**Driverless battery street sweeper: product brief**

**Who and why**
- Towns, campuses and ports cannot find drivers for night sweeping. They want a small cabless sweeper that works alone.
- We sell through dealers, who must service it with ordinary workshop tools.

**What it must do**
- Sweep a path at least 1.5 m wide, and reach a kerb 200 mm outside the body.
- Pick up dust, leaves, cans and bottles up to 75 mm across, without raising dust.
- Carry 650 kg of litter and water together. Room for at least 750 litres of litter and 400 litres of water.
- Empty itself into containers with a rim 1.4 m high.
- Work 5 hours on a charge, travel at 15 km/h, and start fully laden on a 20% ramp.
- Turn round between kerbs 7.5 m apart.

**Limits**
- In transit: 3.7 m long, 1.9 m wide, 2.4 m high.
- Empty mass: 2,000 kg.
- Outdoors all year: IP54.

**Safety**
- Sweeping gear that clips a post gives way and returns by itself.
- A person at the emptying end can stop every drive by hand.
- Anything raised can be locked mechanically for work beneath it.

**Depot**
- Charging dock: two poles 200 mm apart with a pilot contact midway, on the vehicle's centreline, 800 mm above the road; 320 A, up to 100 V DC.
- Spare supply: 230 V, 32 A socket.
- Water hose: quick coupling with a 33 mm nose.

**Making and price**
- 120 a year, at an upper-middle price. Reliability counts for more than the last saving.
- We are a sheet-steel and welding shop. Large press or casting tools will not pay back, and mouldings must need only small or simple tools.

The designer's answer:

**Weight, ramp and battery**

With 650 kg aboard I design for 2,400 kg. A 20% ramp then needs 2,400 × 9.81 × 0.196 = 4.6 kN, plus about 0.35 kN to roll. Five hours at an average of 6 kW is 30 kWh. I take a LiFePO4 battery of 76.8 V and 460 Ah, 35.3 kWh. Fully charged it stands at about 88 V, under the dock's limit.

The battery weighs 335 kg and lies flat between the axles, under the water tank. In the nose it would be easier to reach, but it would shift about 2.9 kN from the driven rear wheels to the front. By the axle loads on level ground, the ramp would then ask for a friction of 0.5 instead of 0.4.

That position also settles how litter gets into the bin. A belt elevator uses less power than a fan, but at 45 degrees it needs about 0.9 m of length to reach the bin. With 0.585 m of battery that exceeds the 1.425 m wheelbase, and a belt leaves the fine dust behind. So I choose suction, with a 168 mm duct just behind the front axle.

**Getting over a 1.4 m rim**

A bin that only tips about a fixed pivot brings its lip to 1.18 m. To clear the rim by 0.1 m I would have to raise the whole bin by 0.32 m, which puts its top at 2.48 m, over the limit. So the bin first rises 390 mm on a mast, then tips 68 degrees, and the lip ends at 1.57 m. The floor already slopes 20 degrees the wrong way, so full tip leaves 48 degrees, and 44 on the short ramp up to the door's sill, for wet leaves to slide on.

Full bin and door weigh about 955 kg, with their centre some 0.9 m ahead of the mast: 8.4 kN m. Two posts of 80 × 80 × 6 S355 tube share it. The weakest section is at the hole for a locking bolt: 4.2 kN m / 32,000 mm³ = 131 MPa. The posts stand outboard of the chassis rails, so their foot beam is twisted. A closed 100 × 100 × 10 tube sees about 26 MPa there, and gussets pass the moment into the rails. At full lift the acetal guide bushes are 294 mm apart and carry 14 kN each, about 5 MPa.

Two 40 mm cylinders at 160 bar lift with 40 kN against 10 kN of weight and some 11 kN of friction in the bushes. Two more tip the bin at a lever of 383 mm, giving 15.4 kN m where about 8.4 is needed. Load-holding valves keep them up if a hose fails. The laden mast leans toward the nose, so that seam is 15 mm wide, and the controller tips the bin a few degrees off its rests before lifting.

**Air path**

A 5 kW motor turns a bought 440 mm fan wheel at 3,800 rpm for an estimated 0.73 m³/s. Through the 164 mm bore that is 0.73 / 0.0211 = 35 m/s. A curved deflector throws litter to the rear of the bin. Air leaves through a leaf screen and two filter cartridges, so the fan runs in clean air.

The hood's front lip stands 90 mm over the road, for cans and bottles. A rubber flap cut into fingers closes most of that height for grit and bends for larger litter. The hood trails on three parallel links and rolls on its own wheels, and its lifting actuator works through a slot, so it can float. Water jets at brushes and hood lay the dust.

**Brushes that give way**

Two 500 mm disc brushes swing on arms ahead of the front wheels. Each has a 250 W gearmotor: 20 N m at 120 rpm. The two links of an arm are slightly out of parallel, so the brush tilts 5 degrees onto its leading edge as it comes down. The lift actuator only pulls. Once the brush is down, its pin is free in a slot and the brush follows the road under its own weight.

A rigid swing actuator would pass a bollard's whole blow into the arm. Its anchor pin therefore lies in a slot against a 900 N gas spring. An inward push at the spindle moves it at 900 / cos 24° × 0.099 / 0.348 = 280 N.

**Running gear**

I buy the rear drive axle: 1,900 N m peak at the wheels, or 6.3 kN on a 301 mm tyre. It bolts to a welded frame that swings and rolls on one ball joint. Two hinged arms would twist whenever one wheel rose. A Panhard rod holds the axle sideways.

The front wheels hang on wishbones of equal length, cut from plate. Each carries 5.7 kN on taper bearings 30206 and 30205. An electric rack moves 64 mm each way and turns the wheels 38 degrees inside and 30 outside. Turning a standing tyre takes about 0.7 × 5,700 × 0.069 = 275 N m. Near full lock the inner lever shrinks to 58 mm, and both wheels together would need 6.8 kN at the rack, which peaks at 6. The vehicle must be creeping when it goes to full lock.

**Building 120 a year**

Frame, cage, arms and bin are sawn or bent tube and laser-cut plate, welded and coated. The bin is stainless 304, because wet litter lies in it. Most flat panels need no tool. The doubly shaped roof cap is thermoformed ASA over a simple form. The hollow sensor arms are rotomoulded in PA6 and the ribbed tank in HDPE. The two lidar plinths are the only injection mouldings that we pay tools for; the grilles are printed in PA12.

Axle, rack, cylinders, actuators, motors and controllers are bought. Five identical 1,500 N actuators serve brushes and hood, so a dealer stocks one spare.

The traction inverter hangs on the rear beam, near its motor. The other electronics sit in sealed cases on one folded steel plate behind the front hatch. Cables go through grommets in the floor and along the rails, with slack loops at the rear axle, brush arms, mast and tipping pivot. A safety relay drops the drive contactors when a stop is pressed; lamps and sensors stay alive.

Assembly starts with the coated chassis. Then come the front corners, rear axle, battery, nozzle, brush arms, tank and electronics, and the finished bin is lowered onto the mast. Cables and hoses are laid before the side panels close. Skirts unscrew for access to the battery and running gear.

**Check against the brief**

- Path 1.5 m: met, about 1.7 m with the brushes in their middle position. Kerb reach 200 mm: met, about 260 mm. With both brushes fully out, a strip of about 90 mm on each side lies between bristles and hood.
- Litter up to 75 mm: it passes the 90 mm lip, but whether the air lifts heavy bottles is to be tested. Dust: to be tested. The filters pass 0.73 m³/s through 10 m², which is a high load, so room for more area has to be worked out.
- Payload 650 kg: met, but a full tank leaves only about 150 kg for litter.
- Litter 750 litres: met, about 870 under the filter deck. Only some 500 lie below the riser's mouth, so the rest depends on litter heaping at the rear; to be tested. Water 400 litres: met, about 500.
- Rim 1.4 m: met, with the lip at 1.57 m; the door's edge swings down to about 1.49 m as it opens. The lip overhangs the rear panel by only about 165 mm, and the locking bolts' knobs by 70, so the vehicle must park close and the knobs must become shorter.
- Five hours: not shown. At 6 kW, 35.3 / 6 = 5.9 h, but that drains a new battery fully. With the fan always flat out it is marginal: fan and brushes take 4.8 + 0.5 = 5.3 kW at their shafts alone. Average power and usable charge have to be worked out, then tested.
- 15 km/h: met, 20. Ramp: met, 6.3 kN against 5.0.
- Turning: met, the outer tyre's circle is at most 6.8 m. The brushes sweep about 8 m, so they pass over the kerbs, raised to 125 mm; higher kerbs or walls need that width.
- Size: met, 3.33 × 1.72 × 2.16 m. Mass: met at an estimated 1,750 kg, to be weighed.
- IP54: to be tested. Outdoors all year: not shown. LiFePO4 must not be charged below 0 °C, and the model has no battery heater; that and frost in the water lines need a solution.
- Giving way: met for a post that pushes the brush in from the side. Missed for one anywhere from the brush's inner edge, past dead ahead of the spindle, to the line of the arm, which points 15 degrees outward and swings 18 further: it pushes the arm outward, against the closed end of the slot, or straight back on its pivot, so the sensors must stop the vehicle first. The arm must also give way to a push from all these directions, at every angle it swings to, and return by itself. The further pivot or slot, its spring and the room for its travel have to be worked out.
- Stop at the emptying end: met, a button on each side panel, 125 mm ahead of the rear corner and 1.05 m up. On the rear panel a wide container would leave a gap of at most 165 mm to reach them through. There is none on the nose.
- Lock for work beneath: met for the bin raised level, by a bolt into each mast post and a hinged prop. A bolt takes 5 kN, 149 MPa in bending against about 200 for 304; the prop's pin takes 6.1 kN, 440 MPa against 1,080. Met for the front hatch, by a steel locking tube on its left gas spring: with no gas left, the hatch's 12 kg press on it with 12 × 9.81 × 0.35 / 0.146 = 280 N. Missed for the tipped bin and its open door, which only the load-holding valves keep up. Both must get a mechanical lock that carries the full load. The loads with litter stuck inside, the room beside the cylinders and a way to set each lock without standing beneath have to be worked out. Missed too for the raised brushes and hood: only self-locking actuators hold them, and a locking pin for each is still to be designed.
- Dock: met, poles 200 mm apart and 800 up, 350 A against 320, 88 V against 100. Socket: met, 230 V, 32 A. Water coupling: met, 33 mm nose.
- Ordinary tools: met for bolted units; bonded panels must be cut free. New hub bearings and mast bushes need parts machined to fit, so spares in ready sizes must be worked out.
- Price, and hours for 120 a year: not costed; due before release.

The model that follows still has two misses: the brush arm, and the locks for the tipped bin, its door, the brushes and the hood. Both are safety needs, so I won't release it until they are put right.

design.py (build123d, millimetres) builds the pieces and their assembly, and ends with product, the parts list, where each made piece names the folder of its shop programs. Part 1 of 6:

FILE: design.py
"""Cabless autonomous street sweeper. x runs to the rear, the left side is -y. Body panels are drawn in the vehicle's own x and z."""
import itertools
import math
import re
from collections import Counter, namedtuple
from functools import cache

from build123d import *


# ---- Main sizes
HALF = 680  # half the body's width
SKIN = 1.5  # steel panels
SHELL = 4  # plastic panels
GAP = 3  # between panels
INSIDE = HALF - SKIN
ROOF, BEVEL = 1984, 102  # the chamfer runs along nose and hopper
EAVE, RIDGE = ROOF - BEVEL, HALF - BEVEL
SEAM, BROW = 684, 1573
FRONT_AXLE, WHEELBASE, TRACK = 25, 1425, 1200
REAR_AXLE = FRONT_AXLE + WHEELBASE
TYRE_R, TYRE_W, RIM_R = 301, 195, 165  # 195/70 R13
ARCH_R, ARCH_Z = 318, 322
CHIN, FACE, NOSE_END, SIDE_END, TAIL = -958, -830, -82, 1878, 1925
CHIN_Z, CHIN_R, FACE_Z, FACE_R, CROWN_R = 810, 190, 986, 120, 425  # the nose's profile
HOPPER_FRONT, KNEE_Z, KNEE_R = -76, 1420, 194  # the hopper's side
VEE_FRONT, VEE_REAR, VEE_Z, LIP_X, LIP_Z, EAVE_END = 368, 395, 881, 2106, 1517, 1892
FLOOR_SLOPE = math.degrees(math.atan2(LIP_Z - VEE_Z, LIP_X - VEE_REAR))
HOPPER_SIDE = [(HOPPER_FRONT, ROOF), (HOPPER_FRONT, KNEE_Z), (VEE_FRONT, VEE_Z), (VEE_REAR, VEE_Z), (LIP_X, LIP_Z), (EAVE_END, EAVE)]
CLEAR = {3: 3.4, 4: 4.5, 5: 5.5, 6: 6.6, 8: 9, 10: 11, 12: 13.5}  # screw holes
RIVET_HOLE = {5: 7, 6: 9, 8: 11, 10: 13}  # for blind rivet nuts
STEM, STEM_HOLE = 20, 20.5  # lamps, cameras and valves have M20 x 1.5 stems
X, Y, Z = Vector(1, 0, 0), Vector(0, 1, 0), Vector(0, 0, 1)
UP, DOWN = (Align.CENTER, Align.CENTER, Align.MIN), (Align.CENTER, Align.CENTER, Align.MAX)

# ---- Materials and finishes
STEEL, MILD, SHEET, STAINLESS, C45 = "structural steel S355", "mild steel S235", "steel DC01", "stainless steel 304", "steel C45"
BLACK, GREY, SILVER, ZINC, BARE = "#161617 paint", "#8c8c8e paint", "#b9b9bb paint", "zinc steel", "stainless steel"
PIECES = {}


def listed(entry, name=None):
    """Enters the piece that a function builds in the list of pieces, under the function's name."""
    def enter(make):
        make = cache(make)
        make.piece = name or make.__name__[5:].replace("_", " ").capitalize()
        PIECES[make.piece] = entry if "bought" in entry else {"folder": make.__name__[5:], **entry}
        return make
    return enter


def made(material=STEEL, finish=BLACK, **more):
    return listed({"material": material, "finish": finish, **more})


def bought(title, grams, finish=ZINC, material="steel", **more):
    return listed({"bought": title, "grams": grams, "finish": finish, "material": material, **more})


# ---- Sketches and features that many pieces share
def sin(degrees):
    return math.sin(math.radians(degrees))


def cos(degrees):
    return math.cos(math.radians(degrees))


def tan(degrees):
    return math.tan(math.radians(degrees))


def ring_of(count, diameter, start=0):
    """Points on a pitch circle."""
    return [(diameter / 2 * cos(start + 360 * k / count), diameter / 2 * sin(start + 360 * k / count)) for k in range(count)]


def grid(us, vs):
    return [(u, v) for u in us for v in vs]


def across(*corners):
    """An outline from its half on one side of the second axis."""
    return [*corners, *[(-c[0], *c[1:]) for c in reversed(corners)]]


def beside(corners, distance):
    """The line that runs this far to the left of a line of corners (u, v, radius); radii stay concentric."""
    points = [Vector(*c[:2]) for c in corners]
    ways = [(b - a).normalized() for a, b in zip(points, points[1:])]
    moved = []
    for corner, point, before, after in zip(corners, points, ways[:1] + ways, ways + ways[-1:]):
        point += Z.cross(before + after) * distance / (1 + before.dot(after))
        moved.append((point.X, point.Y, *[r - math.copysign(1, before.cross(after).Z) * distance for r in corner[2:]]))
    return moved


def crossing(a, b, u=None, v=None):
    """The point of the line through a and b at this u or this v."""
    share = (u - a[0]) / (b[0] - a[0]) if v is None else (v - a[1]) / (b[1] - a[1])
    return a[0] + share * (b[0] - a[0]), a[1] + share * (b[1] - a[1])


def outline(*corners):
    """A face from its corners (u, v) or (u, v, radius)."""
    with BuildSketch() as sketch:
        Polygon(*[c[:2] for c in corners], align=None)
        for u, v, radius in (c for c in corners if len(c) > 2):
            fillet(sketch.vertices().sort_by_distance((u, v, 0))[0], radius)
    return sketch.sketch


def folded(thickness, *corners):
    """The section of a bent sheet that lies to the left of these corners."""
    return outline(*corners, *beside(corners, thickness)[::-1])


def panel(u0, v0, u1, v1, radius=0):
    with BuildSketch() as sketch, Locations(((u0 + u1) / 2, (v0 + v1) / 2)):
        Rectangle(u1 - u0, v1 - v0)
        if radius:
            fillet(sketch.vertices(), radius)
    return sketch.sketch


def square(size, radius=0):
    return panel(-size / 2, -size / 2, size / 2, size / 2, radius)


def disc(diameter, bore=0, at=(0, 0)):
    with BuildSketch() as sketch, Locations(at):
        Circle(diameter / 2)
        if bore:
            Circle(bore / 2, mode=Mode.SUBTRACT)
    return sketch.sketch


def hexagon(flats):
    with BuildSketch() as sketch:
        RegularPolygon(flats / 2, 6, major_radius=False)
    return sketch.sketch


def slot(length, width, at=(0, 0), turn=0):
    with BuildSketch() as sketch, Locations(at):
        SlotOverall(length, width, rotation=turn)
    return sketch.sketch


def rounded_round(*circles):
    """The outline that wraps circles (u, v, radius), given anticlockwise."""
    normals = []
    for (u0, v0, r0), (u1, v1, r1) in zip(circles, circles[1:] + circles[:1]):
        normals.append(math.degrees(math.atan2(v1 - v0, u1 - u0) - math.acos((r0 - r1) / math.hypot(u1 - u0, v1 - v0))))
    rim = [[(u + r * cos(a), v + r * sin(a)) for a in (start, start + (end - start) % 360 / 2, end)] for (u, v, r), start, end in zip(circles, normals[-1:] + normals, normals)]
    with BuildSketch() as sketch:
        with BuildLine():
            for arc, following in zip(rim, rim[1:] + rim[:1]):
                ThreePointArc(*arc)
                Line(arc[-1], following[0])
        make_face()
    return sketch.sketch


def box_section(wide, high, wall):
    with BuildSketch() as sketch:
        RectangleRounded(wide, high, 2 * wall)
        RectangleRounded(wide - 2 * wall, high - 2 * wall, wall, mode=Mode.SUBTRACT)
    return sketch.sketch


def section(*points):
    """Half the section (radius, z) of a round piece."""
    return Plane.XZ * outline(*points)


def holes(diameter, spots, on=Plane.XY, depth=None):
    """Holes square to a plane: through all, or this deep below it."""
    with Locations(*[on.location * Pos(*spot) for spot in spots]):
        Cylinder(diameter / 2, depth or 4000, align=DOWN if depth else Align.CENTER, mode=Mode.SUBTRACT)


def window(sketch, depth=4000):
    """Cuts a sketch out, this far to each side of it."""
    extrude(sketch, depth, both=True, mode=Mode.SUBTRACT)


def facing(origin, normal, along=None):
    return Plane(origin, x_dir=along or (X if abs(Vector(normal).normalized().X) < 0.01 else Y if abs(Vector(normal).Y) < 0.01 else Z.cross(Vector(normal))), z_dir=normal)


def at(x, y, z, normal=Z, along=None):
    """The place that has the piece's z along normal, and its x along along."""
    return facing((x, y, z), normal, along).location


def tube(size, length, spots=(), hole=RIVET_HOLE[5]):
    """A sawn box tube (wide, high, wall) along its z, with holes (x, z) in its -y wall."""
    with BuildPart() as member:
        extrude(box_section(*size), length)
        if spots:
            holes(hole, spots, Plane.XZ.offset(size[1] / 2), size[2] + 1)
    return member.part


def bent_tube(size, *corners):
    """A box tube bent along corners (x, z, radius of the centre line)."""
    points = [(c[0], 0, c[1]) for c in corners]
    with BuildLine() as path:
        FilletPolyline(*points, radius=corners[1][2])
    with BuildPart() as member:
        sweep(Plane(points[0], x_dir=X, z_dir=Z) * box_section(*size), path.line)
    return member.part


def pipe(diameter, wall, length):
    with BuildPart() as member:
        extrude(disc(diameter, diameter - 2 * wall), length)
    return member.part


def flat(sketch, thickness, *drilled, on=Plane.XY):
    """A laser-cut plate, centred on its plane, with holes (diameter, spots)."""
    with BuildPart() as plate:
        extrude(on * sketch, thickness / 2, both=True)
        for diameter, spots in drilled:
            holes(diameter, spots, on)
    return plate.part


def turned(*points):
    """A round piece from half its section (radius, z)."""
    with BuildPart() as piece:
        revolve(section(*points), Axis.Z)
    return piece.part


def opposite(piece, about=Plane.XZ):
    """The right-hand piece to a left-hand one."""
    with BuildPart() as other:
        add(piece)
        mirror(about=about, mode=Mode.REPLACE)
    return other.part


# ---- The nose's skin
BUMPER_Z, BUMPER_FOOT, NOTCH_Z = 295, 440, 512  # the corners are cut away over the brushes
NOSE_LINE = [(CHIN, 0), (CHIN, CHIN_Z, CHIN_R), (FACE, FACE_Z, FACE_R), (FACE, ROOF, CROWN_R), (NOSE_END + 200, ROOF)]
CROWN = (FACE + CROWN_R, ROOF - CROWN_R)  # centre of the roof's curve
SLANT = Vector(FACE - CHIN, 0, FACE_Z - CHIN_Z).normalized()  # up the slope under the front hatch
CREASE_R, SOLE_R = 14, 3  # the chamfer's edge; what stands across it is relieved there
EDGE_BOND, SOLE_BOND = 0.08, 0.2  # glue lines: round a formed panel, and under what stands on the roof cap
RECESS_X, RECESS_Z, RECESS_W = -700, 1822, 170  # the camera recess in the roof cap
BROW_CAMERA_Z, SIDE_CAMERA, MARKER = 1687, (-160, 1850), (-555, 889)
LAMP_Y, LAMP_Z, LAMP_D = 417, 766, 108
STRIP_Z, STRIP_L, STRIP_STEMS = 1288, 272, (-100, 100)  # amber lamp
FRONT_HATCH_W, FRONT_HATCH_LOW, FRONT_HATCH_TOP, FRONT_LOCK_Y, FRONT_HINGE_Y = 500, 864, 1553, 349, 300
SIDE_HATCH, SIDE_HINGE_Z = (-428, 738, 68, 1050), (815, 973)
FLAP, FLAP_FRAME_W = (1610, 1125, 1766, 1274), 12
LOCK_IN, LOCK_D, LOCK_FLAT = 51, 19, 16  # cam locks: from the hatch's edge, barrel
HINGE_L, KNUCKLE = 100, 6
INSET_LINE, INSET_LAP = [(-900, 822), (-245, 1190, 90), (-245, BROW, 85), (-900, BROW)], 18
GRILLE, GRILLE_HOLE = (-351, 1258), (98, 90)
VENT_STUDS = [(0, -62), (0, 62)]  # flush studs for the fan behind each grille
KEY_SWITCH, HANDLE_X, HANDLE_Z = (-652, 1230), (-690, -570), 1353  # on the right side only
VALVES = [(1420 + 50 * k, 1195) for k in range(4)]  # on the right side only
STOP_BUTTON, STOP_HOLE = (1800, 1050), 22.3  # on both sides, near the rear corner, where no container can cover it
LIDAR_X, LIDAR_Y, LIDAR_Z, LIDAR_D, LIDAR_SCREWS = -498, 515, 1992, 130, grid((-30, 30), (-11, 11))
PLINTH_R, PLINTH_T, ANTENNA_X, ANTENNA_Y = 68, 3, -345, 250
ARM_W, ARM_H, ARM_EDGE, ARM_WALL = 106, 102, 15, 4  # sensor arms
ARM_TUBE, ARM_TUBE_WALL, ARM_TUBE_END, ARM_SCREWS = 30, 4, -160, (-180, -255)  # the steel tube in a front arm, where it ends and is screwed
ARM_TUBE_Y, ARM_TUBE_Z = -18, ARM_WALL + ARM_TUBE / 2 + 0.3 - ARM_H / 2
FRONT_ARM = at(-1044, -691, 1841, Z, (-cos(27), -sin(27), 0))  # origin at the tip, x outward
REAR_ARM = at(2180, -682, 2012, Z, (cos(12), -sin(12), 0))
ARM_CAMERA, ARM_CAMERA_D, ARM_CAMERA_TILT = at(-62, 0, -ARM_H / 2, -Z), 66, 30
ARM_CAMERA_SCREWS, CAMERA_PILOT, CAMERA_FOOT = [(0, -25), (0, 25)], 2.7, 4  # two screws hold and clock each camera
ARM_AXIS = FRONT_ARM * Pos(0, ARM_TUBE_Y, ARM_TUBE_Z)


def on_crown(y, z):
    """The plane that touches the roof's curve there."""
    lean = math.degrees(math.asin((z - CROWN[1]) / CROWN_R))
    return facing((CROWN[0] - CROWN_R * cos(lean), y, z), (-cos(lean), 0, sin(lean)))


def on_chin(y):
    """A headlamp's plane: it looks level, and its own screws dip the beam."""
    lean = math.degrees(math.asin((LAMP_Z - CHIN_Z) / CHIN_R + tan(SLANT.get_angle(Z) / 2)))
    return facing((CHIN + CHIN_R * (1 - cos(lean)), y, LAMP_Z), -X)


def on_slant(y, up=0):
    """The plane of the front hatch's lower slope, from its lower edge; x points down the slope."""
    return facing(Vector(CHIN, y, CHIN_Z) + SLANT * ((FRONT_HATCH_LOW - CHIN_Z) / SLANT.Z + up), SLANT.cross(Y), -SLANT)


ON_PILLAR = facing((FACE + BEVEL * 0.55, -RIDGE - BEVEL * 0.55, STRIP_Z), (-1, -1, 0), Z)
ON_RECESS = facing((RECESS_X, 0, RECESS_Z) + Z * 24 + X * 24 * tan(10), (-cos(10), 0, sin(10)))


def nose_profile(inward, low=0, back=NOSE_END + 200):
    line = beside(NOSE_LINE, -inward)
    return outline((line[0][0], low), *line[1:-1], (back, line[-1][1]), (back, low))


@cache
def nose(inward=0, half=HALF, crease=CREASE_R):
    """The nose as one solid, or what lies this far inside it: its profile, chamfered to both sides."""
    ridge = RIDGE - inward * tan(22.5)
    with BuildPart() as body:
        extrude(Plane.XZ * nose_profile(inward), half, both=True)
        along = lambda y: [e for e in body.edges() if abs(abs(e.center().Y) - y) < 0.01 and e.center().Z > 1 and e.center().X < NOSE_END + 199]
        chamfer(along(half), half - ridge)
        fillet(along(ridge), crease - inward)
    return body.part


@cache
def roof_form(inward, half):
    """The nose with the camera recess."""
    grown = inward * tan(40)
    half_width = RECESS_W / 2 + grown
    with BuildPart() as scoop:
        extrude(Plane.XY.offset(RECESS_Z - inward) * panel(FACE - 50, -half_width, RECESS_X + grown, half_width), 150, taper=-10)
        fillet(scoop.edges().filter_by(lambda e: e.center().Z < RECESS_Z + 140), 12 + inward)
    with BuildPart() as body:
        add(nose(inward, half))
        add(scoop.part, mode=Mode.SUBTRACT)
        rim = [e for e in body.edges() if abs(e.center().Y) < RECESS_W and e.length < 2 * RECESS_W and abs(math.hypot((e @ 0.5).X - CROWN[0], (e @ 0.5).Z - CROWN[1]) - CROWN_R + inward) < 0.01]
        fillet(rim, SHELL + 9 - inward)
    return body.part


CAP_HOLES = [(STEM_HOLE, on_crown(0, BROW_CAMERA_Z)), (STEM_HOLE, ON_RECESS),
             *[(STEM_HOLE, facing((ANTENNA_X, s * ANTENNA_Y, ROOF), Z)) for s in (-1, 1)],
             *[(24, facing((LIDAR_X, s * LIDAR_Y, ROOF - 10), Z)) for s in (-1, 1)],
             *[(10, facing((LIDAR_X + u, s * LIDAR_Y + v, ROOF - 10), Z)) for s in (-1, 1) for u, v in LIDAR_SCREWS],  # a key reaches each lidar screw from inside
             *[(ARM_TUBE + 2, facing((p.X, s * p.Y, p.Z), (w.X, s * w.Y, 0))) for p, w in [((ARM_AXIS * Pos(-338, 0, 0)).position, Plane(FRONT_ARM).x_dir)] for s in (-1, 1)]]


@made("ASA", SILVER)
def make_roof_cap():
    with BuildPart() as cap:
        add(roof_form(0, HALF))
        add(roof_form(SHELL, HALF), mode=Mode.SUBTRACT)
        extrude(Plane.XZ * panel(CHIN, BROW, NOSE_END, ROOF + 1), INSIDE - EDGE_BOND, both=True, mode=Mode.INTERSECT)
        for diameter, plane in CAP_HOLES:
            holes(diameter, [(0, 0)], plane.offset(40), 90)
    return cap.part


@made("ASA")
def make_pillar_left():
    with BuildPart() as pillar:
        add(nose())
        add(nose(SHELL), mode=Mode.SUBTRACT)
        extrude(Plane.YZ * panel(EDGE_BOND - INSIDE, SEAM + GAP / 2, 6 - EDGE_BOND - RIDGE, CROWN[1] + 11), CHIN - 10, mode=Mode.INTERSECT)
        holes(STEM_HOLE, [(z, 0) for z in STRIP_STEMS], ON_PILLAR, 10)
    return pillar.part


@made("ASA")
def make_pillar_right():
    return opposite(make_pillar_left())


FRONT_LINE = [(FACE, BROW - GAP / 2), *NOSE_LINE[2:0:-1], (CHIN, SEAM + GAP / 2)]


def front_sheet(half):
    """The rolled sheet of the front, from the seam to the brow."""
    return Plane.XZ.offset(-half) * folded(SKIN, *FRONT_LINE)


def front_hatch_room(more):
    """All that lies within the front hatch's edge, cut square to the sheet."""
    half = FRONT_HATCH_W + more
    with BuildPart() as room:
        extrude(on_slant(0) * outline((-100, -half), (more, -half, 40 + more), (more, half, 40 + more), (-100, half)), 8, both=True)
        extrude(Plane.YZ.offset(FACE + 10) * outline(*across((half, 940), (half, FRONT_HATCH_TOP + more, 55 + more))), -70)
    return room.part


def hinge_notch(spot, turn=0):
    """Room for a hinge's knuckle in the seam; its knuckle shows"""
    return Pos(*spot) * Rot(0, 0, turn) * panel(-HINGE_L / 2 - 1, -KNUCKLE / 2 - 0.5, HINGE_L / 2 + 1, KNUCKLE / 2 + 0.5)


def lock_hole(spot):
    return Pos(*spot) * (disc(LOCK_D + 0.2) & panel(-LOCK_D, -LOCK_FLAT / 2 - 0.1, LOCK_D, LOCK_FLAT / 2 + 0.1))


@made(SHEET)
def make_front_panel():
    with BuildPart() as front:
        extrude(front_sheet(RIDGE - 6), 2 * (RIDGE - 6))
        add(front_hatch_room(GAP), mode=Mode.SUBTRACT)
        for side in (-1, 1):
            window(Plane.YZ * hinge_notch((side * FRONT_HINGE_Y, FRONT_HATCH_TOP + GAP / 2)))
            holes(LAMP_D + 0.4, [(0, 0)], on_chin(side * LAMP_Y).offset(5), 30)
    return front.part


@made(SHEET)
def make_front_hatch():
    with BuildPart() as hatch:
        extrude(front_sheet(RIDGE), 2 * RIDGE)
        add(front_hatch_room(0), mode=Mode.INTERSECT)
        for side in (-1, 1):
            window(Plane.YZ * hinge_notch((side * FRONT_HINGE_Y, FRONT_HATCH_TOP + GAP / 2)))
            window(on_slant(side * FRONT_LOCK_Y, LOCK_IN) * lock_hole((0, 0)), 10)
    return hatch.part


# The front hatch's frame, the header that its hinges hang on, and the hatches' seals
HATCH_TUBE, HATCH_FRAME_Y, HATCH_FRAME_Z = (20, 20, 1.5), 465, (1040, 1510)
HEADER_LOW, HEADER_T, HEADER_DEEP = 1559, 10, 40
LIP_T, LIP_IN, LIP_OUT, LIP_PRESS = 6, 9, 22, 0.3  # a seal: how far it reaches behind the hatch and the panel
LIP_TITLE = "self-adhesive EPDM sponge strip 31 x 6, cut to length"


@made(MILD)
def make_hatch_rail():
    return tube(HATCH_TUBE, 2 * HATCH_FRAME_Y + HATCH_TUBE[0])


@made(MILD)
def make_hatch_stile():
    return tube(HATCH_TUBE, HATCH_FRAME_Z[1] - HATCH_FRAME_Z[0] - HATCH_TUBE[0])


@made()
def make_hatch_header():
    half = HOOP_Y - CAGE[0] / 2 - 0.1
    with BuildPart() as header:
        extrude(panel(0, -half, HEADER_DEEP, half), HEADER_T)
        for y in (-FRONT_HINGE_Y, FRONT_HINGE_Y):  # the hinges' leaves lie between it and the panel
            window(panel(-1, y - HINGE_L / 2 - 2, SKIN, y + HINGE_L / 2 + 2))
    return header.part


def cam_room():
    """Where a lock's cam passes a seal, about the lock; x points to the hatch's edge."""
    return panel(0, -54, CAM_L + 2, 54)


@bought(LIP_TITLE, 280, "black rubber", "rubber EPDM")
def make_front_seal():
    with BuildPart() as seal:
        extrude(Plane.XZ.offset(-RIDGE) * folded(LIP_T, *beside([(FACE, HEADER_LOW), *FRONT_LINE[1:]], SKIN - LIP_PRESS)), 2 * RIDGE)
        add(front_hatch_room(LIP_OUT), mode=Mode.INTERSECT)
        add(front_hatch_room(-LIP_IN), mode=Mode.SUBTRACT)
        for side in (-1, 1):
            window(on_slant(side * FRONT_LOCK_Y, LOCK_IN) * cam_room(), 10)
            hinge = facing((FACE + SKIN / 2, side * FRONT_HINGE_Y, FRONT_HATCH_TOP + GAP / 2), X)  # it is stuck over the hinges
            window(hinge * oblong(HINGE_L, 2 * LEAF_W, 0), 1.5 * SKIN - LIP_PRESS)
            window(hinge * oblong(HINGE_L, KNUCKLE, 0), KNUCKLE / 2 - LIP_PRESS)
    return seal.part


BUMPER_SCREWS = [(y, SEAM - 30) for y in (-500, -170, 170, 500)]


@made("ABS")
def make_bumper():
    front, wing = CHIN + SKIN - SHELL, BEVEL - SHELL
    with BuildPart() as bumper:
        extrude(Plane.XY.offset(BUMPER_Z) * folded(SHELL, (front + wing, RIDGE + wing), (front, RIDGE, 12), (front, -RIDGE, 12), (front + wing, -RIDGE - wing)), SEAM - GAP / 2 - BUMPER_Z)
        extrude(Plane.YZ * outline(*across((BUMPER_FOOT + 10, BUMPER_Z, 70), (RIDGE - 12, NOTCH_Z), (HALF, NOTCH_Z), (HALF, SEAM))), CHIN - 10, mode=Mode.INTERSECT)
        holes(CLEAR[6], BUMPER_SCREWS, Plane.YZ)
    return bumper.part


def side_hatch_outline(more):
    x0, z0, x1, z1 = SIDE_HATCH
    tight = max(4 + more, 2)
    return outline((x0 - more, z0 - more, 50 + more), (x1 + more, z0 - more, tight), (x1 + more, z1 + more, tight), (x0 - more, z1 + more, 50 + more))


SIDE_LOCK = (SIDE_HATCH[0] + LOCK_IN, (SIDE_HATCH[1] + SIDE_HATCH[3]) / 2)
FLAP_LOCK = (FLAP[2] - LOCK_IN, (FLAP[1] + FLAP[3]) / 2)
BODY_EDGE = beside(HOPPER_SIDE, -2 * GAP)  # the grey panels keep this far from the hopper


@made(SHEET, GREY)
def make_nose_side():
    with BuildPart() as side:
        extrude(Plane.XZ * nose_profile(BEVEL - 1, SEAM + GAP / 2, VEE_FRONT - GAP), SKIN / 2, both=True)
        window(Plane.XZ * outline(BODY_EDGE[0], (*BODY_EDGE[1], KNEE_R + 2 * GAP), crossing(*BODY_EDGE[1:3], u=VEE_REAR), (VEE_REAR, ROOF)))
        window(Plane.XZ * outline(*INSET_LINE))
        window(Plane.XZ * side_hatch_outline(GAP))
        for z in SIDE_HINGE_Z:
            window(Plane.XZ * hinge_notch((SIDE_HATCH[2] + GAP / 2, z), 90))
        holes(STEM_HOLE, [SIDE_CAMERA, MARKER], Plane.XZ)
    return side.part


@made(SHEET)
def make_inset_left():
    wide, high = GRILLE_HOLE
    with BuildPart() as inset:
        extrude(Plane.XZ * outline(*beside(INSET_LINE, -INSET_LAP)), SKIN / 2, both=True)
        extrude(Plane.XZ * nose_profile(BEVEL + SHELL * 1.5), 5, both=True, mode=Mode.INTERSECT)
        window(Plane.XZ * Pos(*GRILLE) * panel(-wide / 2, -high / 2, wide / 2, high / 2, 4))
        holes(4, [(GRILLE[0] + u, GRILLE[1] + v) for u, v in VENT_STUDS], Plane.XZ)
    return inset.part


@made(SHEET)
def make_inset_right():
    with BuildPart() as inset:
        add(make_inset_left())
        holes(STEM_HOLE, [KEY_SWITCH], Plane.XZ)
        holes(CLEAR[5], [(x, HANDLE_Z) for x in HANDLE_X], Plane.XZ)
    return inset.part


@made(SHEET, GREY)
def make_side_hatch():
    with BuildPart() as hatch:
        extrude(Plane.XZ * side_hatch_outline(0), SKIN / 2, both=True)
        window(Plane.XZ * lock_hole(SIDE_LOCK))
        for z in SIDE_HINGE_Z:
            window(Plane.XZ * hinge_notch((SIDE_HATCH[2] + GAP / 2, z), 90))
    return hatch.part


@bought(LIP_TITLE, 140, "black rubber", "rubber EPDM")
def make_side_seal():
    with BuildPart() as seal:
        extrude(Plane.XZ * side_hatch_outline(LIP_OUT), LIP_T / 2, both=True)
        window(Plane.XZ * side_hatch_outline(-LIP_IN))
        window(Plane.XZ * Pos(*SIDE_LOCK) * Rot(0, 0, 180) * cam_room())
    return seal.part


@made("PA12")
def make_grille():
    wide, high = GRILLE_HOLE
    with BuildPart() as grille:
        extrude(panel(-wide / 2 - 8, -high / 2 - 8, wide / 2 + 8, high / 2 + 8, 4), 3)
        extrude(panel(-wide / 2 + 0.4, -high / 2 + 0.4, wide / 2 - 0.4, high / 2 - 0.4, 4), -6)
        for k in range(8):  # louvres, falling outward
            y = (k - 3.5) * 10
            extrude(Plane.YZ * outline((y - 5.5, 3), (y + 0.5, 3), (y + 5.5, -6), (y - 0.5, -6)), wide / 2 - 3, both=True, mode=Mode.SUBTRACT)
    return grille.part


def plinth_body(inward=0):
    """The cone under a lidar, or what lies this far inside it."""
    radius = PLINTH_R - inward * tan(40)
    return Pos(LIDAR_X, -LIDAR_Y, LIDAR_Z - inward) * turned((0, 0), (radius, 0, PLINTH_T + 1.5 - inward), (radius + 66 * tan(10), -66), (0, -66))


PLINTH_HOLES = [(24, [(LIDAR_X, -LIDAR_Y)]), (CLEAR[4], [(LIDAR_X + u, v - LIDAR_Y) for u, v in LIDAR_SCREWS])]


@made("ASA", SILVER)
def make_plinth_left():
    with BuildPart() as plinth:
        add(plinth_body())
        add(plinth_body(PLINTH_T), mode=Mode.SUBTRACT)
        add(nose(-SOLE_BOND, crease=SOLE_R), mode=Mode.SUBTRACT)
        for diameter, spots in PLINTH_HOLES:
            holes(diameter, spots)
    return plinth.part


@made("ASA", SILVER)
def make_plinth_right():
    return opposite(make_plinth_left())


# ---- Sensor arms: hollow mouldings whose soles are bonded to the roof
FRONT_ARM_LINE, REAR_ARM_LINE = [(-490, 0), (0, 0)], [(-495, -145), (-245, 0, 100), (0, 0)]
ARM_TOE = 14  # where an arm runs into the roof at a sharp angle it ends in a step, for the powder to fill it


def arm_bar(line, inward):
    """An arm along its centre line, or what lies this far inside it."""
    half = ARM_H / 2 - inward
    tip = [(-inward, -half, ARM_EDGE + 1 - inward), (-inward, half, 72 - inward)]
    with BuildPart() as bar:
        extrude(Plane.XZ * outline(*beside(line, -half)[:-1], *tip, *beside(line, half)[-2::-1]), ARM_W / 2 - inward, both=True)
        fillet([e for e in bar.edges() if abs(e.center().Y) > 1 and abs(e.length - 2 * half) > 0.01], ARM_EDGE - inward)
    return bar.part


def front_arm_body(inward=0):
    toe = on_crown(0, FRONT_ARM.position.Z + ARM_H / 2 - ARM_TOE).origin.X - inward
    with BuildPart() as body:
        add(arm_bar(FRONT_ARM_LINE, inward))
        add(FRONT_ARM.inverse() * nose(-inward - SOLE_BOND, crease=SOLE_R), mode=Mode.SUBTRACT)
        split(bisect_by=Plane(FRONT_ARM.inverse() * at(toe, 0, 0, -X)))
    return body.part


def hopper_top(outward=0):
    """The hopper's roof, as a rear arm sees it."""
    with BuildPart() as top:
        extrude(Plane.YZ.offset(REAR_AXLE) * outline(*beside(across((HALF + 300, EAVE - 300), (RIDGE, ROOF, CREASE_R)), -outward)), 900, dir=X)
    return REAR_ARM.inverse() * top.part


def rear_arm_body(inward=0):
    (x0, z0), (x1, z1, _) = beside(REAR_ARM_LINE, ARM_H / 2 - ARM_TOE)[:2]
    toe = hopper_top() & facing((x0, 0, z0), (z0 - z1, 0, x1 - x0)) * square(600)
    toe = offset(toe, inward, kind=Kind.INTERSECTION) if inward else toe
    flank, slope, edge = -Plane(REAR_ARM).y_dir, REAR_ARM_HOLE.z_dir, (REAR_ARM * Pos(0, -ARM_W / 2, 0)).position
    edge += Z * (ARM_TOE - (edge - REAR_ARM_HOLE.origin).dot(slope)) / slope.Z
    with BuildPart() as body:
        add(arm_bar(REAR_ARM_LINE, inward))
        split(bisect_by=Plane(REAR_ARM.inverse() * Plane(edge, z_dir=slope * flank.dot(slope) - flank).offset(inward).location))
        add(hopper_top(inward), mode=Mode.SUBTRACT)
        window(toe, ARM_TOE + 1)
    return body.part


@made("PA6", SILVER)
def make_front_arm_left():
    with BuildPart() as arm:
        add(front_arm_body())
        add(front_arm_body(ARM_WALL), mode=Mode.SUBTRACT)
        holes(STEM_HOLE, [(0, 0)], Plane(ARM_CAMERA), 10)
        holes(CAMERA_PILOT, ARM_CAMERA_SCREWS, Plane(ARM_CAMERA), 10)
        holes(CLEAR[5], [(x, ARM_TUBE_Y) for x in ARM_SCREWS], Plane.XY.offset(ARM_WALL - ARM_H / 2), ARM_WALL)
        holes(ARM_TUBE + 0.5, [(ARM_TUBE_Y, ARM_TUBE_Z)], Plane.YZ.offset(ARM_SCREWS[1]), 200)
    return arm.part


@made("PA6", SILVER)
def make_front_arm_right():
    return opposite(make_front_arm_left())


@made("PA6")
def make_rear_arm_left():
    with BuildPart() as arm:
        add(rear_arm_body())
        add(rear_arm_body(ARM_WALL), mode=Mode.SUBTRACT)
        holes(STEM_HOLE, [(0, 0)], Plane(ARM_CAMERA), 10)
        holes(CAMERA_PILOT, ARM_CAMERA_SCREWS, Plane(ARM_CAMERA), 10)
        holes(28, [(0, 0)], Plane(REAR_ARM.inverse() * REAR_ARM_HOLE.location).offset(10), 20)
    return arm.part


@made("PA6")
def make_rear_arm_right():
    return opposite(make_rear_arm_left())


# ---- Skirts and the rear body
SKIRT_TOP, SILL_Z, SKIRT_FRONT_Z, SKIRT_REAR_Z = SEAM - GAP / 2, 200, 236, 250
SKIRT_SEAMS = (-740, 425, 470, 1121, 1167)
STAY_X, STAY_Z, REAR_STAY_X, REAR_STAY_Z = -400, 270, 1850, 560
WAIST_SCREWS = [(x, SEAM - 10) for x in (-820, -765, -700, -340, 25, 398, 447, 520, 795, 1070, 1134, 1154, 1210, 1520, 1840)]
SILL_SCREWS = [(x, SILL_Z + 22) for x in (398, 447, 520, 1070)]
SKIRT_SCREWS = [*WAIST_SCREWS, *SILL_SCREWS, (STAY_X, STAY_Z), (REAR_STAY_X, REAR_STAY_Z)]
TAIL_LINE = [(1832, SKIRT_REAR_Z), (TAIL, 450), (TAIL, 1328), crossing(*BODY_EDGE[3:5], u=SIDE_END - 6)]


def skirt(bay):
    """One length of the skirt, between two seams."""
    x0, x1 = [(CHIN, *SKIRT_SEAMS, SIDE_END + GAP / 2)[k] for k in (bay, bay + 1)]
    crease = CHIN + BEVEL - 1
    with BuildPart() as length:
        extrude(Plane.XZ * outline((crease, SKIRT_TOP), (crease, NOTCH_Z), (-828, NOTCH_Z, 4), (-828, 398, 10), (-748, 308), (-705, 308, 4), (-705, SKIRT_FRONT_Z, 4), (FRONT_AXLE, SKIRT_FRONT_Z),
                                   (FRONT_AXLE, SILL_Z), (REAR_AXLE, SILL_Z), (REAR_AXLE, SKIRT_REAR_Z), *TAIL_LINE[:2], (TAIL, SKIRT_TOP)), SKIN / 2, both=True)
        for axle in (FRONT_AXLE, REAR_AXLE):
            window(Plane.XZ * slot(4 * ARCH_R, 2 * ARCH_R, (axle, ARCH_Z - ARCH_R), 90))
        extrude(Plane.XZ * panel(x0 + GAP / 2, 0, x1 - GAP / 2, SEAM), 5, both=True, mode=Mode.INTERSECT)
        holes(CLEAR[5], [spot for spot in SKIRT_SCREWS if x0 < spot[0] < x1], Plane.XZ)
    return length.part


@made(SHEET, GREY)
def make_corner_skirt():
    return skirt(0)


@made(SHEET, GREY)
def make_front_skirt():
    return skirt(1)


@made(SHEET, GREY)
def make_front_strip():
    return skirt(2)


@made(SHEET, GREY)
def make_battery_cover():
    return skirt(3)


@made(SHEET, GREY)
def make_rear_strip():
    return skirt(4)


@made(SHEET, GREY)
def make_rear_skirt():
    return skirt(5)


def rear_side_outline():
    return outline((VEE_FRONT, SEAM + GAP / 2), (SIDE_END, SEAM + GAP / 2), crossing(*TAIL_LINE[2:], u=SIDE_END), TAIL_LINE[3], BODY_EDGE[3], (VEE_FRONT, BODY_EDGE[3][1]))


def flap_outline(grown):
    x0, z0, x1, z1 = FLAP
    return Plane.XZ * panel(x0 - grown, z0 - grown, x1 + grown, z1 + grown, 10 + grown)


def flap_hinge_notch():
    return Plane.XZ * hinge_notch((FLAP[0] - GAP / 2, FLAP_LOCK[1]), 90)


@made(SHEET, GREY)
def make_rear_side_left():
    with BuildPart() as side:
        extrude(Plane.XZ * rear_side_outline(), SKIN / 2, both=True)
        holes(STOP_HOLE, [STOP_BUTTON], Plane.XZ)
        window(flap_outline(GAP))
        window(flap_hinge_notch())
    return side.part


@made(SHEET, GREY)
def make_rear_side_right():
    return flat(rear_side_outline(), SKIN, (STEM_HOLE, VALVES), (STOP_HOLE, [STOP_BUTTON]), on=Plane.XZ)


@made(SHEET, GREY)
def make_flap():
    with BuildPart() as flap:
        extrude(flap_outline(0), SKIN / 2, both=True)
        window(Plane.XZ * lock_hole(FLAP_LOCK))
        window(flap_hinge_notch())
    return flap.part


@made(SHEET, GREY)
def make_flap_frame():
    with BuildPart() as frame:
        extrude(flap_outline(GAP + FLAP_FRAME_W), SKIN / 2, both=True)
        window(flap_outline(GAP))
        window(flap_hinge_notch())
    return frame.part


# Fittings of the rear panel (y, z)
TAIL_SCREWS, TAIL_LAMPS, SONARS = grid((20 - INSIDE, INSIDE - 20), (760, 1000, 1260)), grid((-595, 595), (1050,)), grid((-605, -150, 150, 605), (590,))
DOCK, WATER_INLET, ALARM = (0, 800), (250, 1000), (-250, 1000)
DOCK_STEMS = [(u, 0) for u in (-100, 0, 100)]  # two poles, and the pilot between them


@made(SHEET, GREY)
def make_rear_panel():
    (_, low), (_, top) = TAIL_LINE[1:3]
    edge = SIDE_END + GAP
    with BuildPart() as rear:
        extrude(folded(SKIN, (edge, -HALF), (TAIL, -HALF, 3.5), (TAIL, HALF, 3.5), (edge, HALF)), EAVE)
        extrude(Plane.XZ * outline(crossing(*TAIL_LINE[:2], u=edge), (TAIL - 6, low), (TAIL, low), (TAIL, top), (TAIL - 6, top), crossing(*TAIL_LINE[2:], u=edge)), HALF, both=True, mode=Mode.INTERSECT)
        holes(CLEAR[5], TAIL_SCREWS, Plane.YZ)
        holes(STEM_HOLE, [*TAIL_LAMPS, *SONARS, WATER_INLET, ALARM, *MAST_BOLTS, *[(DOCK[0] + y, DOCK[1]) for y, _ in DOCK_STEMS]], Plane.YZ)
    return rear.part


# ---- The hopper's skin
PLATE = 2  # roof, pan and door
DOOR_WAY = Vector(EAVE_END - LIP_X, 0, EAVE - LIP_Z).normalized()  # up the hopper's rear face
ROOF_END = crossing(*HOPPER_SIDE[4:], v=ROOF)[0]
LEAN_ROOM = 9  # the seam to the nose is this much wider than the others, as the mast leans forward under load
SKIN_FRONT = beside(HOPPER_SIDE[:3], LEAN_ROOM)
COWL_LINE, COWL_HALF = [(560, ROOF), (770, 2155), (1337, 2155), (1337, ROOF)], 305
COWL_SCREWS = grid((COWL_LINE[0][0] - 14, COWL_LINE[3][0] + 16), (-250, 0, 250))
FAN_X, FAN_D, FAN_SCREWS = 980, 440, ring_of(6, 476)
ROOF_NUTS, CLINCH_HOLE = [*COWL_SCREWS, *[(FAN_X + u, v) for u, v in FAN_SCREWS]], 6.4  # self-clinching nuts M5
FAN_GROMMET, HOSE_GROMMET = (32, 22.2), (20, 10.2)  # hole and bore
SCROLL = (-245, -262, 320, 290)  # the fan casing's walls about the fan's axis
REAR_ARM_HOLE = facing((1794, -RIDGE - 40, ROOF - 40), (0, -1, 1))
MOTOR_LEAD = (1270, -270)  # where the fan's cable passes the roof


@made(STAINLESS)
def make_hopper_roof():
    _, _, x1, y1 = SCROLL
    with BuildPart() as roof:
        extrude(Plane.YZ.offset(SKIN_FRONT[0][0]) * folded(PLATE, (HALF, EAVE), (RIDGE, ROOF, CREASE_R), (-RIDGE, ROOF, CREASE_R), (-HALF, EAVE)), EAVE_END - SKIN_FRONT[0][0])
        window(panel(ROOF_END, -RIDGE - 6, LIP_X, RIDGE + 6))
        for side in (-1, 1):
            slope = Plane((0, side * RIDGE, ROOF), x_dir=X, z_dir=(0, side, 1))
            window(slope * outline((ROOF_END, 0), (ROOF_END, side * 12), (EAVE_END, side * BEVEL * math.sqrt(2)), (LIP_X, side * 200), (LIP_X, 0)), 6)
            holes(HOSE_GROMMET[0], [(0, 0)], facing((REAR_ARM_HOLE.origin.X, -side * REAR_ARM_HOLE.origin.Y, REAR_ARM_HOLE.origin.Z), (0, side, 1)), 5)
        holes(FAN_D + 10, [(FAN_X, 0)])
        window(Pos(FAN_X, 0) * outline((x1 - 8, y1 - 8, 10), (x1 - 235, y1 - 8, 4), (x1 - 8, y1 - 255, 4)))  # the fan's outlet
        holes(CLINCH_HOLE, ROOF_NUTS)
        holes(FAN_GROMMET[0], [MOTOR_LEAD])
    return roof.part


@made(STAINLESS)
def make_hopper_side():
    top = EAVE - SKIN
    return flat(outline((SKIN_FRONT[0][0], top), (*SKIN_FRONT[1], KNEE_R - LEAN_ROOM), crossing(*SKIN_FRONT[1:], v=VEE_Z), *HOPPER_SIDE[3:5], crossing(*HOPPER_SIDE[4:], v=top)), SKIN, on=Plane.XZ)


def cowl_line():
    (x0, _), shoulder, corner, (x1, _) = COWL_LINE
    return [(x1 + 30, ROOF + SKIN), (x1, ROOF + SKIN, 2), (*corner, 3.5), (*shoulder, 150), (x0, ROOF + SKIN, 2), (x0 - 28, ROOF + SKIN)]


@made(STAINLESS)
def make_cowl():
    with BuildPart() as cowl:
        extrude(Plane.XZ * folded(SKIN, *cowl_line()), COWL_HALF - SKIN, both=True)
        holes(CLEAR[5], COWL_SCREWS)
        for y, z in grid((-190, 0, 190), range(ROOF + 30, ROOF + 150, 15)):  # exhaust slots, too narrow for a finger
            window(Plane.YZ.offset(COWL_LINE[3][0]) * slot(170, 9, (y, z)), 5)
    return cowl.part


@made(STAINLESS)
def make_cowl_side():
    return flat(outline(COWL_LINE[3], *cowl_line()[2:4], COWL_LINE[0]), SKIN, on=Plane.XZ)


# ---- Chassis and cage
RAIL, RAIL_Y, RAIL_LOW = (50, 100, 5), 250, 524
RAIL_TOP = RAIL_LOW + RAIL[1]
CROSS, CAGE, FRONT_BEAM, TAIL_POST, REAR_BEAM = (60, 40, 4), (40, 40, 2), (80, 40, 2.5), (40, 60, 2), (100, 100, 10)
WAIST_LOW, WAIST_TOP, CAGE_Y = SEAM - CAGE[0] / 2, SEAM + CAGE[0] / 2, INSIDE - CAGE[0] / 2
MAST_X, MAST_Y = 1850, 520
RAIL_FRONT, RAIL_END, WAIST_FRONT = -950, MAST_X + REAR_BEAM[0] / 2, -845
OUTRIGGER_X, OUTRIGGER_HALF = (-470, 505, 1065), 676
BEARER_X, BEARER_HALF = (FRONT_AXLE, 1530, 1765), 470
STRAP_Y, STRAP_X = 300, (OUTRIGGER_X[1], BEARER_X[2])
HOOP_X, HOOP_Y, HOOP_R = FACE + SKIN + CAGE[0] / 2, 552, 460
FLOOR_T, FLOOR_END, FLOOR_BEARER_X = 3, 290, (HOOP_X, OUTRIGGER_X[0], 130)
FLOOR_TOP, DECK_TOP = WAIST_TOP + FLOOR_T, WAIST_LOW + FLOOR_T
POST_LINE, POST_FOOT = beside(HOPPER_SIDE[:3], -32), 340  # the posts follow the hopper's front
BULKHEAD_LINE = beside(POST_LINE, CAGE[0] / 2)
MID_POST_X, MID_POST_TOP, TAIL_POST_TOP = 1360, 1195, 1326
TRAY_FRONT, TRAY_REAR, TRAY_LOW, TRAY_T, TRAY_HALF = 490, 1095, 203, 4, INSIDE - CAGE[0]
SILL_FRONT, SILL_REAR, TRAY_TOP = 378, TRAY_REAR, RAIL_LOW + 45
SLIDE, SLIDE_X, BATTERY_BOLT_Y = (40, 40, 4), (600, 985), 615
SOCKET, SOCKET_FROM, SOCKET_L = (45, 7), 400, 100  # holders of the front arms
SHELF_Z = ARM_AXIS.position.Z - SOCKET[0] / 2
RACK_X, RACK_HALF, RACK_TOP, RACK_T = -470, 470, 1500, 6  # the electronics' plate, thick enough for M6 threads
PACK_X, PACK_BOLTS = 130, grid((-55, 55), (-70, 70))  # hydraulic pack
PUMP, PUMP_BOLTS = (215, 470), [(-40, 0), (40, 0)]
WAY_X, WAY_Y, FRONT_WAY, BACK_WAY = 235, 318, (-700, 400), (-380, 340)  # holes for cables and hoses
FLOOR_WAYS = [(x, side * y) for x, y in ((WAY_X, WAY_Y), FRONT_WAY, BACK_WAY) for side in (-1, 1)]
FLOOR_GROMMET, RACK_GROMMET, PAN_GROMMET = (98, 90), (68, 60), (78, 70)  # hole and bore
CHARGE_PORT, PORT_SCREWS, PORT_T, EARTH_STUD = (1660, 1195), [(-40, 0), (40, 0)], 6, (1740, 1140)
INVERTER = (280, 96, 90)
LUG_HIGH = 34  # from a lug's foot to its hole
HORN = (-870, 0)  # under the nose's floor
OVERFLOW, TANK_DRAIN = (1660, 425), (1250, 120)  # through the tank's bottom and its deck
LAMP_DEEP, LAMP_BRACKET_T = 60, 4


@made()
def make_rail():
    return tube(RAIL, RAIL_END - RAIL_FRONT)


@made()
def make_outrigger():
    return tube(CROSS, 2 * OUTRIGGER_HALF, [(0, OUTRIGGER_HALF + y) for y in (-STRAP_Y, STRAP_Y)], RIVET_HOLE[8])


@made()
def make_bearer():
    return tube(CROSS, 2 * BEARER_HALF, [(0, BEARER_HALF + y) for y in (-STRAP_Y, STRAP_Y)], RIVET_HOLE[8])


@made()
def make_front_beam():
    return tube(FRONT_BEAM, 2 * RIDGE - 36, [(WAIST_LOW - z, RIDGE - 18 + y) for y, z in BUMPER_SCREWS], RIVET_HOLE[6])


@made()
def make_rear_beam():
    return tube(REAR_BEAM, 2 * OUTRIGGER_HALF, [(v, OUTRIGGER_HALF + u) for u, v in case_holes(INVERTER)], 6)


@made()
def make_waist_rail_left():
    return tube(CAGE, TAIL - 5 - WAIST_FRONT, [(SEAM - z, x - WAIST_FRONT) for x, z in WAIST_SCREWS])


@made()
def make_waist_rail_right():
    return opposite(make_waist_rail_left())


@made()
def make_sill():
    return tube(CAGE, SILL_REAR - SILL_FRONT, [(0, x - SILL_FRONT) for x, _ in SILL_SCREWS])


@made()
def make_front_stay():
    return tube(CAGE, WAIST_LOW - STAY_Z + 25, [(0, 25)])


@made()
def make_rear_stay():
    return tube(CAGE, WAIST_LOW - RAIL_LOW, [(0, REAR_STAY_Z - RAIL_LOW)])


@made()
def make_floor_bearer():
    return tube(CAGE, 2 * TRAY_HALF)


@made()
def make_battery_slide():
    return tube(SLIDE, 2 * TRAY_HALF, [(0, TRAY_HALF + y) for y in (-BATTERY_BOLT_Y, BATTERY_BOLT_Y)], RIVET_HOLE[10])


@made()
def make_mid_post():
    return tube(CAGE, MID_POST_TOP - WAIST_TOP)


@made()
def make_tail_post():
    return tube(TAIL_POST, TAIL_POST_TOP - WAIST_TOP, [(0, z - WAIST_TOP) for y, z in TAIL_SCREWS if y > 0])


SLOPE_RAIL_L = (MID_POST_X - POST_FOOT - CAGE[0]) / cos(FLOOR_SLOPE)


@made()
def make_slope_rail():
    lean = 30 * tan(FLOOR_SLOPE)
    with BuildPart() as rail:
        extrude(Plane.XY.offset(-30) * box_section(*CAGE), SLOPE_RAIL_L + 60)
        extrude(Plane.XZ * outline((-30, lean), (30, -lean), (30, SLOPE_RAIL_L - lean), (-30, SLOPE_RAIL_L + lean)), 30, both=True, mode=Mode.INTERSECT)
    return rail.part


HOOP_LINE = [(HOOP_X, FLOOR_TOP), (HOOP_X, ROOF - SHELL - CAGE[0] / 2, HOOP_R), (BULKHEAD_LINE[0][0], ROOF - SHELL - CAGE[0] / 2)]
NOSE_POST_LINE = [(POST_FOOT, WAIST_TOP), (*crossing(*POST_LINE[1:], u=POST_FOOT), 120), (*POST_LINE[1], 120), (POST_LINE[0][0], EAVE - 12)]


@made(MILD)
def make_hoop():
    return bent_tube(CAGE, *HOOP_LINE)


@made(MILD)
def make_nose_post():
    return bent_tube(CAGE, *NOSE_POST_LINE)


@made(SHEET)
def make_nose_bulkhead():
    x, top = BULKHEAD_LINE[0][0], ROOF - SHELL
    with BuildPart() as bulkhead:
        extrude(Plane.XZ * folded(SKIN, (x, top), (*BULKHEAD_LINE[1], 100), crossing(*BULKHEAD_LINE[1:], v=1020)), INSIDE - 2, both=True)
        extrude(Plane.YZ * outline(*across((HALF, 0), (HALF, EAVE - 8), (RIDGE - 6, top))), 500, both=True, mode=Mode.INTERSECT)
    return bulkhead.part


@made(SHEET)
def make_nose_floor():
    half = [(CHIN + 4, RIDGE - 14), (WAIST_FRONT, INSIDE - 5), (FLOOR_END, INSIDE - 5)]
    bolts = [*[(PACK_X + u, v) for u, v in PACK_BOLTS], *[(PUMP[0] + u, PUMP[1] + v) for u, v in PUMP_BOLTS]]
    return flat(outline(*half, *[(x, -y) for x, y in reversed(half)]), FLOOR_T, (CLEAR[8], bolts), (FLOOR_GROMMET[0], FLOOR_WAYS), (STEM_HOLE, [HORN]))


@made()
def make_lamp_bracket():
    return lug(90, LAMP_Z - FLOOR_TOP, 30, LAMP_BRACKET_T, STEM_HOLE)


@made()
def make_arm_shelf():
    half = HOOP_Y - CAGE[0] / 2
    return flat(outline((-730, -half), (-590, -half, 10), (-590, half, 10), (-730, half), (-730, 380, 20), (-660, 250, 20), (-660, -250, 20), (-730, -380, 20)), 4)


@made()
def make_arm_socket():
    with BuildPart() as socket:
        add(pipe(*SOCKET, SOCKET_L))
        holes(8, [(0, SOCKET_L / 2)], Plane.XZ.offset(SOCKET[0] / 2), SOCKET[0] / 2)
    return socket.part


@made(STEEL, ZINC)
def make_arm_tube():
    with BuildPart() as member:
        add(pipe(ARM_TUBE, ARM_TUBE_WALL, SOCKET_FROM + SOCKET_L + ARM_TUBE_END))
        holes(5, [(0, ARM_TUBE_END - x) for x in ARM_SCREWS], Plane.XZ.offset(ARM_TUBE / 2), ARM_TUBE / 2)
    return member.part


@made(MILD)
def make_battery_tray():
    with BuildPart() as tray:
        extrude(Plane.XZ * folded(TRAY_T, (TRAY_FRONT, TRAY_TOP), (TRAY_FRONT, TRAY_LOW, 8), (TRAY_REAR, TRAY_LOW, 8), (TRAY_REAR, TRAY_TOP)), TRAY_HALF, both=True)
        for side in (-1, 1):  # its walls rise between the rails
            window(Plane.YZ * Pos(side * (RAIL_Y - RAIL[0] / 2 + TRAY_HALF), RAIL_LOW + TRAY_HALF) * square(2 * TRAY_HALF))
        holes(60, grid((sum(SLIDE_X) / 2,), (-450, 0, 450)))  # drains
    return tray.part


@made(SHEET)
def make_tank_deck():
    return flat(panel(STRAP_X[0] - 28, -490, STRAP_X[1] + 28, 490, 20), FLOOR_T, (RIVET_HOLE[8] + 3, grid(STRAP_X, (-STRAP_Y, STRAP_Y))), (52, [OVERFLOW, TANK_DRAIN]))


MUDGUARD_HALF, MUDGUARD_R, MUDGUARD_W = 348, 290, 156
LINER_T, LINER_RIB, LINER_RIBS, LINER_PITCH = 2, 5, 30, 2.4  # the pitch is in degrees

@made(SHEET)
def make_mudguard():
    with BuildPart() as guard:
        extrude(Plane.XZ * folded(SKIN, *across((MUDGUARD_HALF, ARCH_Z + 8), (MUDGUARD_HALF, WAIST_LOW, MUDGUARD_R))), MUDGUARD_W / 2, both=True)
    return guard.part


@bought(f"ribbed rubber spray mat {MUDGUARD_W} x 360, self-adhesive", 280, "black rubber", "rubber EPDM")
def make_spray_liner():
    """It lines the curve behind a rear wheel; the curve's axis is z."""
    outside = MUDGUARD_R - SKIN
    with BuildPart() as liner:
        revolve(Plane.XZ * panel(outside - LINER_T, -MUDGUARD_W / 2, outside, MUDGUARD_W / 2), Axis.Z, LINER_RIBS * LINER_PITCH)
        with PolarLocations(outside - LINER_T / 2, LINER_RIBS, LINER_PITCH / 2, LINER_RIBS * LINER_PITCH):
            Box(LINER_RIB + LINER_T / 2, LINER_RIB, MUDGUARD_W, align=(Align.MAX, Align.CENTER, Align.CENTER))
    return liner.part


@made()
def make_port_bracket():
    x, z = CHARGE_PORT
    return flat(panel(x - 65, z - 70, TAIL - 25, z + 70, 10), PORT_T, (51, [CHARGE_PORT]), (6, [EARTH_STUD]), (5, [(x + u, z + v) for u, v in PORT_SCREWS]), on=Plane.XZ)


def lug(foot, high, radius, thickness, hole, lean=0, keeper=0):
    """A welded lug: it stands on its foot along x, with its hole this high. keeper: how far toward the foot a pin's flag is screwed on."""
    eye = Vector(lean, high)
    with BuildPart() as plate:
        extrude(rounded_round((-foot / 2 + 1, 1, 1), (foot / 2 - 1, 1, 1), (lean, high, radius)), thickness / 2, both=True)
        holes(hole, [(lean, high)])
        if keeper:
            holes(6, [tuple(eye - eye.normalized() * keeper)[:2]])
    return plate.part


# ---- Running gear, but for the wheels
AXLE_Z = TYRE_R
KINGPIN_Y, BLOCK, BLOCK_L = 520, 50, 126
KINGPIN, KING_BUSH = 20, (20, 23, 21.5, 30, 1.5)  # bore, outside, length, flange, its thickness
KINGPIN_L, YOKE_T, YOKE_BACK, YOKE_LUG_T = 150, 10, 68, 12  # the kingpin's ground shoulder spans the whole yoke
YOKE_GAP = KINGPIN_L - 2 * YOKE_T
PIVOT, PIVOT_HOLE, PIVOT_L, CHEEK_T, BUSH_D = 12, 12.2, 60, 6, 22  # light pivots: a shoulder screw in an acetal bush, between two cheeks
EYE_D, EYE_L = 34, 44  # a wishbone's eye has two composite bushes, which turn on a clamped steel sleeve
BUSH_L = EYE_L + 2 * KING_BUSH[4]
FORK = BUSH_L + 0.6
YOKE_W = FORK + 2 * YOKE_LUG_T
WISHBONE_IN, WISHBONE_OUT, WISHBONE_RISE, WISHBONE_EYE_X = 195, 475, 100, 55
LOWER_T, UPPER_T = 15, 10  # the lower wishbone carries the spring: 530 N m laden
WISHBONE_L = WISHBONE_OUT - WISHBONE_IN
BULKHEAD_T, BULKHEAD_X = 10, WISHBONE_EYE_X + FORK / 2
BULKHEAD_LOW, GUSSET_Y, GUSSET_L, GUSSET_T = 171, 240, 300, 6  # gussets and a belly plate take the braking force: 5 kN a wheel gives 30 MPa
STRUT_EYE_W, STRUT_LUG_T, STRUT_TOP = 30, 6, RAIL_TOP - LUG_HIGH
STRUT_CHEEK = (STRUT_EYE_W + STRUT_LUG_T + 0.5) / 2
FRONT_STRUT = Vector(FRONT_AXLE, -375, AXLE_Z - WISHBONE_RISE + LOWER_T / 2 + LUG_HIGH), Vector(FRONT_AXLE, -350, STRUT_TOP)
STRUT_L = (FRONT_STRUT[1] - FRONT_STRUT[0]).length
REAR_STRUT = Vector(BEARER_X[1], -400, STRUT_TOP - STRUT_L), Vector(BEARER_X[1], -400, STRUT_TOP)
STEER_BALL, STEER_ARM_T, BALL_Z, BALL_RISE = (122, -20), 12, 303, 22  # full lock turns the wheels by 38 and 30 degrees
RACK_AXIS_X, RACK_BALL_Y, RACK_TRAVEL, RACK_BOLTS = 185, 198, 64, grid((-70, 70), (-50, 50))
RACK_AXIS_Z = BALL_Z - BALL_RISE - STEER_ARM_T / 2
INNER_BALL, OUTER_BALL = Vector(RACK_AXIS_X, -RACK_BALL_Y, BALL_Z), Vector(FRONT_AXLE + STEER_BALL[0], -KINGPIN_Y - STEER_BALL[1], BALL_Z)
HUB_IN, HUB_FACE, HUB_END, HUB_D, INNER_SEAT, OUTER_SEAT = 52, 159, 170, 104.8, 63, 116  # out from the kingpin
INNER_BEARING, OUTER_BEARING = (30, 62, 17.25, 16, 14), (25, 52, 16.25, 15, 13)  # 30206 and 30205: bore, outside, widths in all, of cone and cup
FRONT_BOLTS, REAR_BOLTS, DISC_BOLTS = ring_of(6, 165, 86), ring_of(5, 114.3, 90), ring_of(4, 84, 45)
DISC_T, CALIPER_BOLTS, WHEEL_T, REAR_FACE = 8, [(-100, -30), (-100, 30)], 5, 25
ARM_PIVOT_X, TRAILING, PAD_Z, PAD_BOLT = 1165, (45, 60, 4), 255, 38
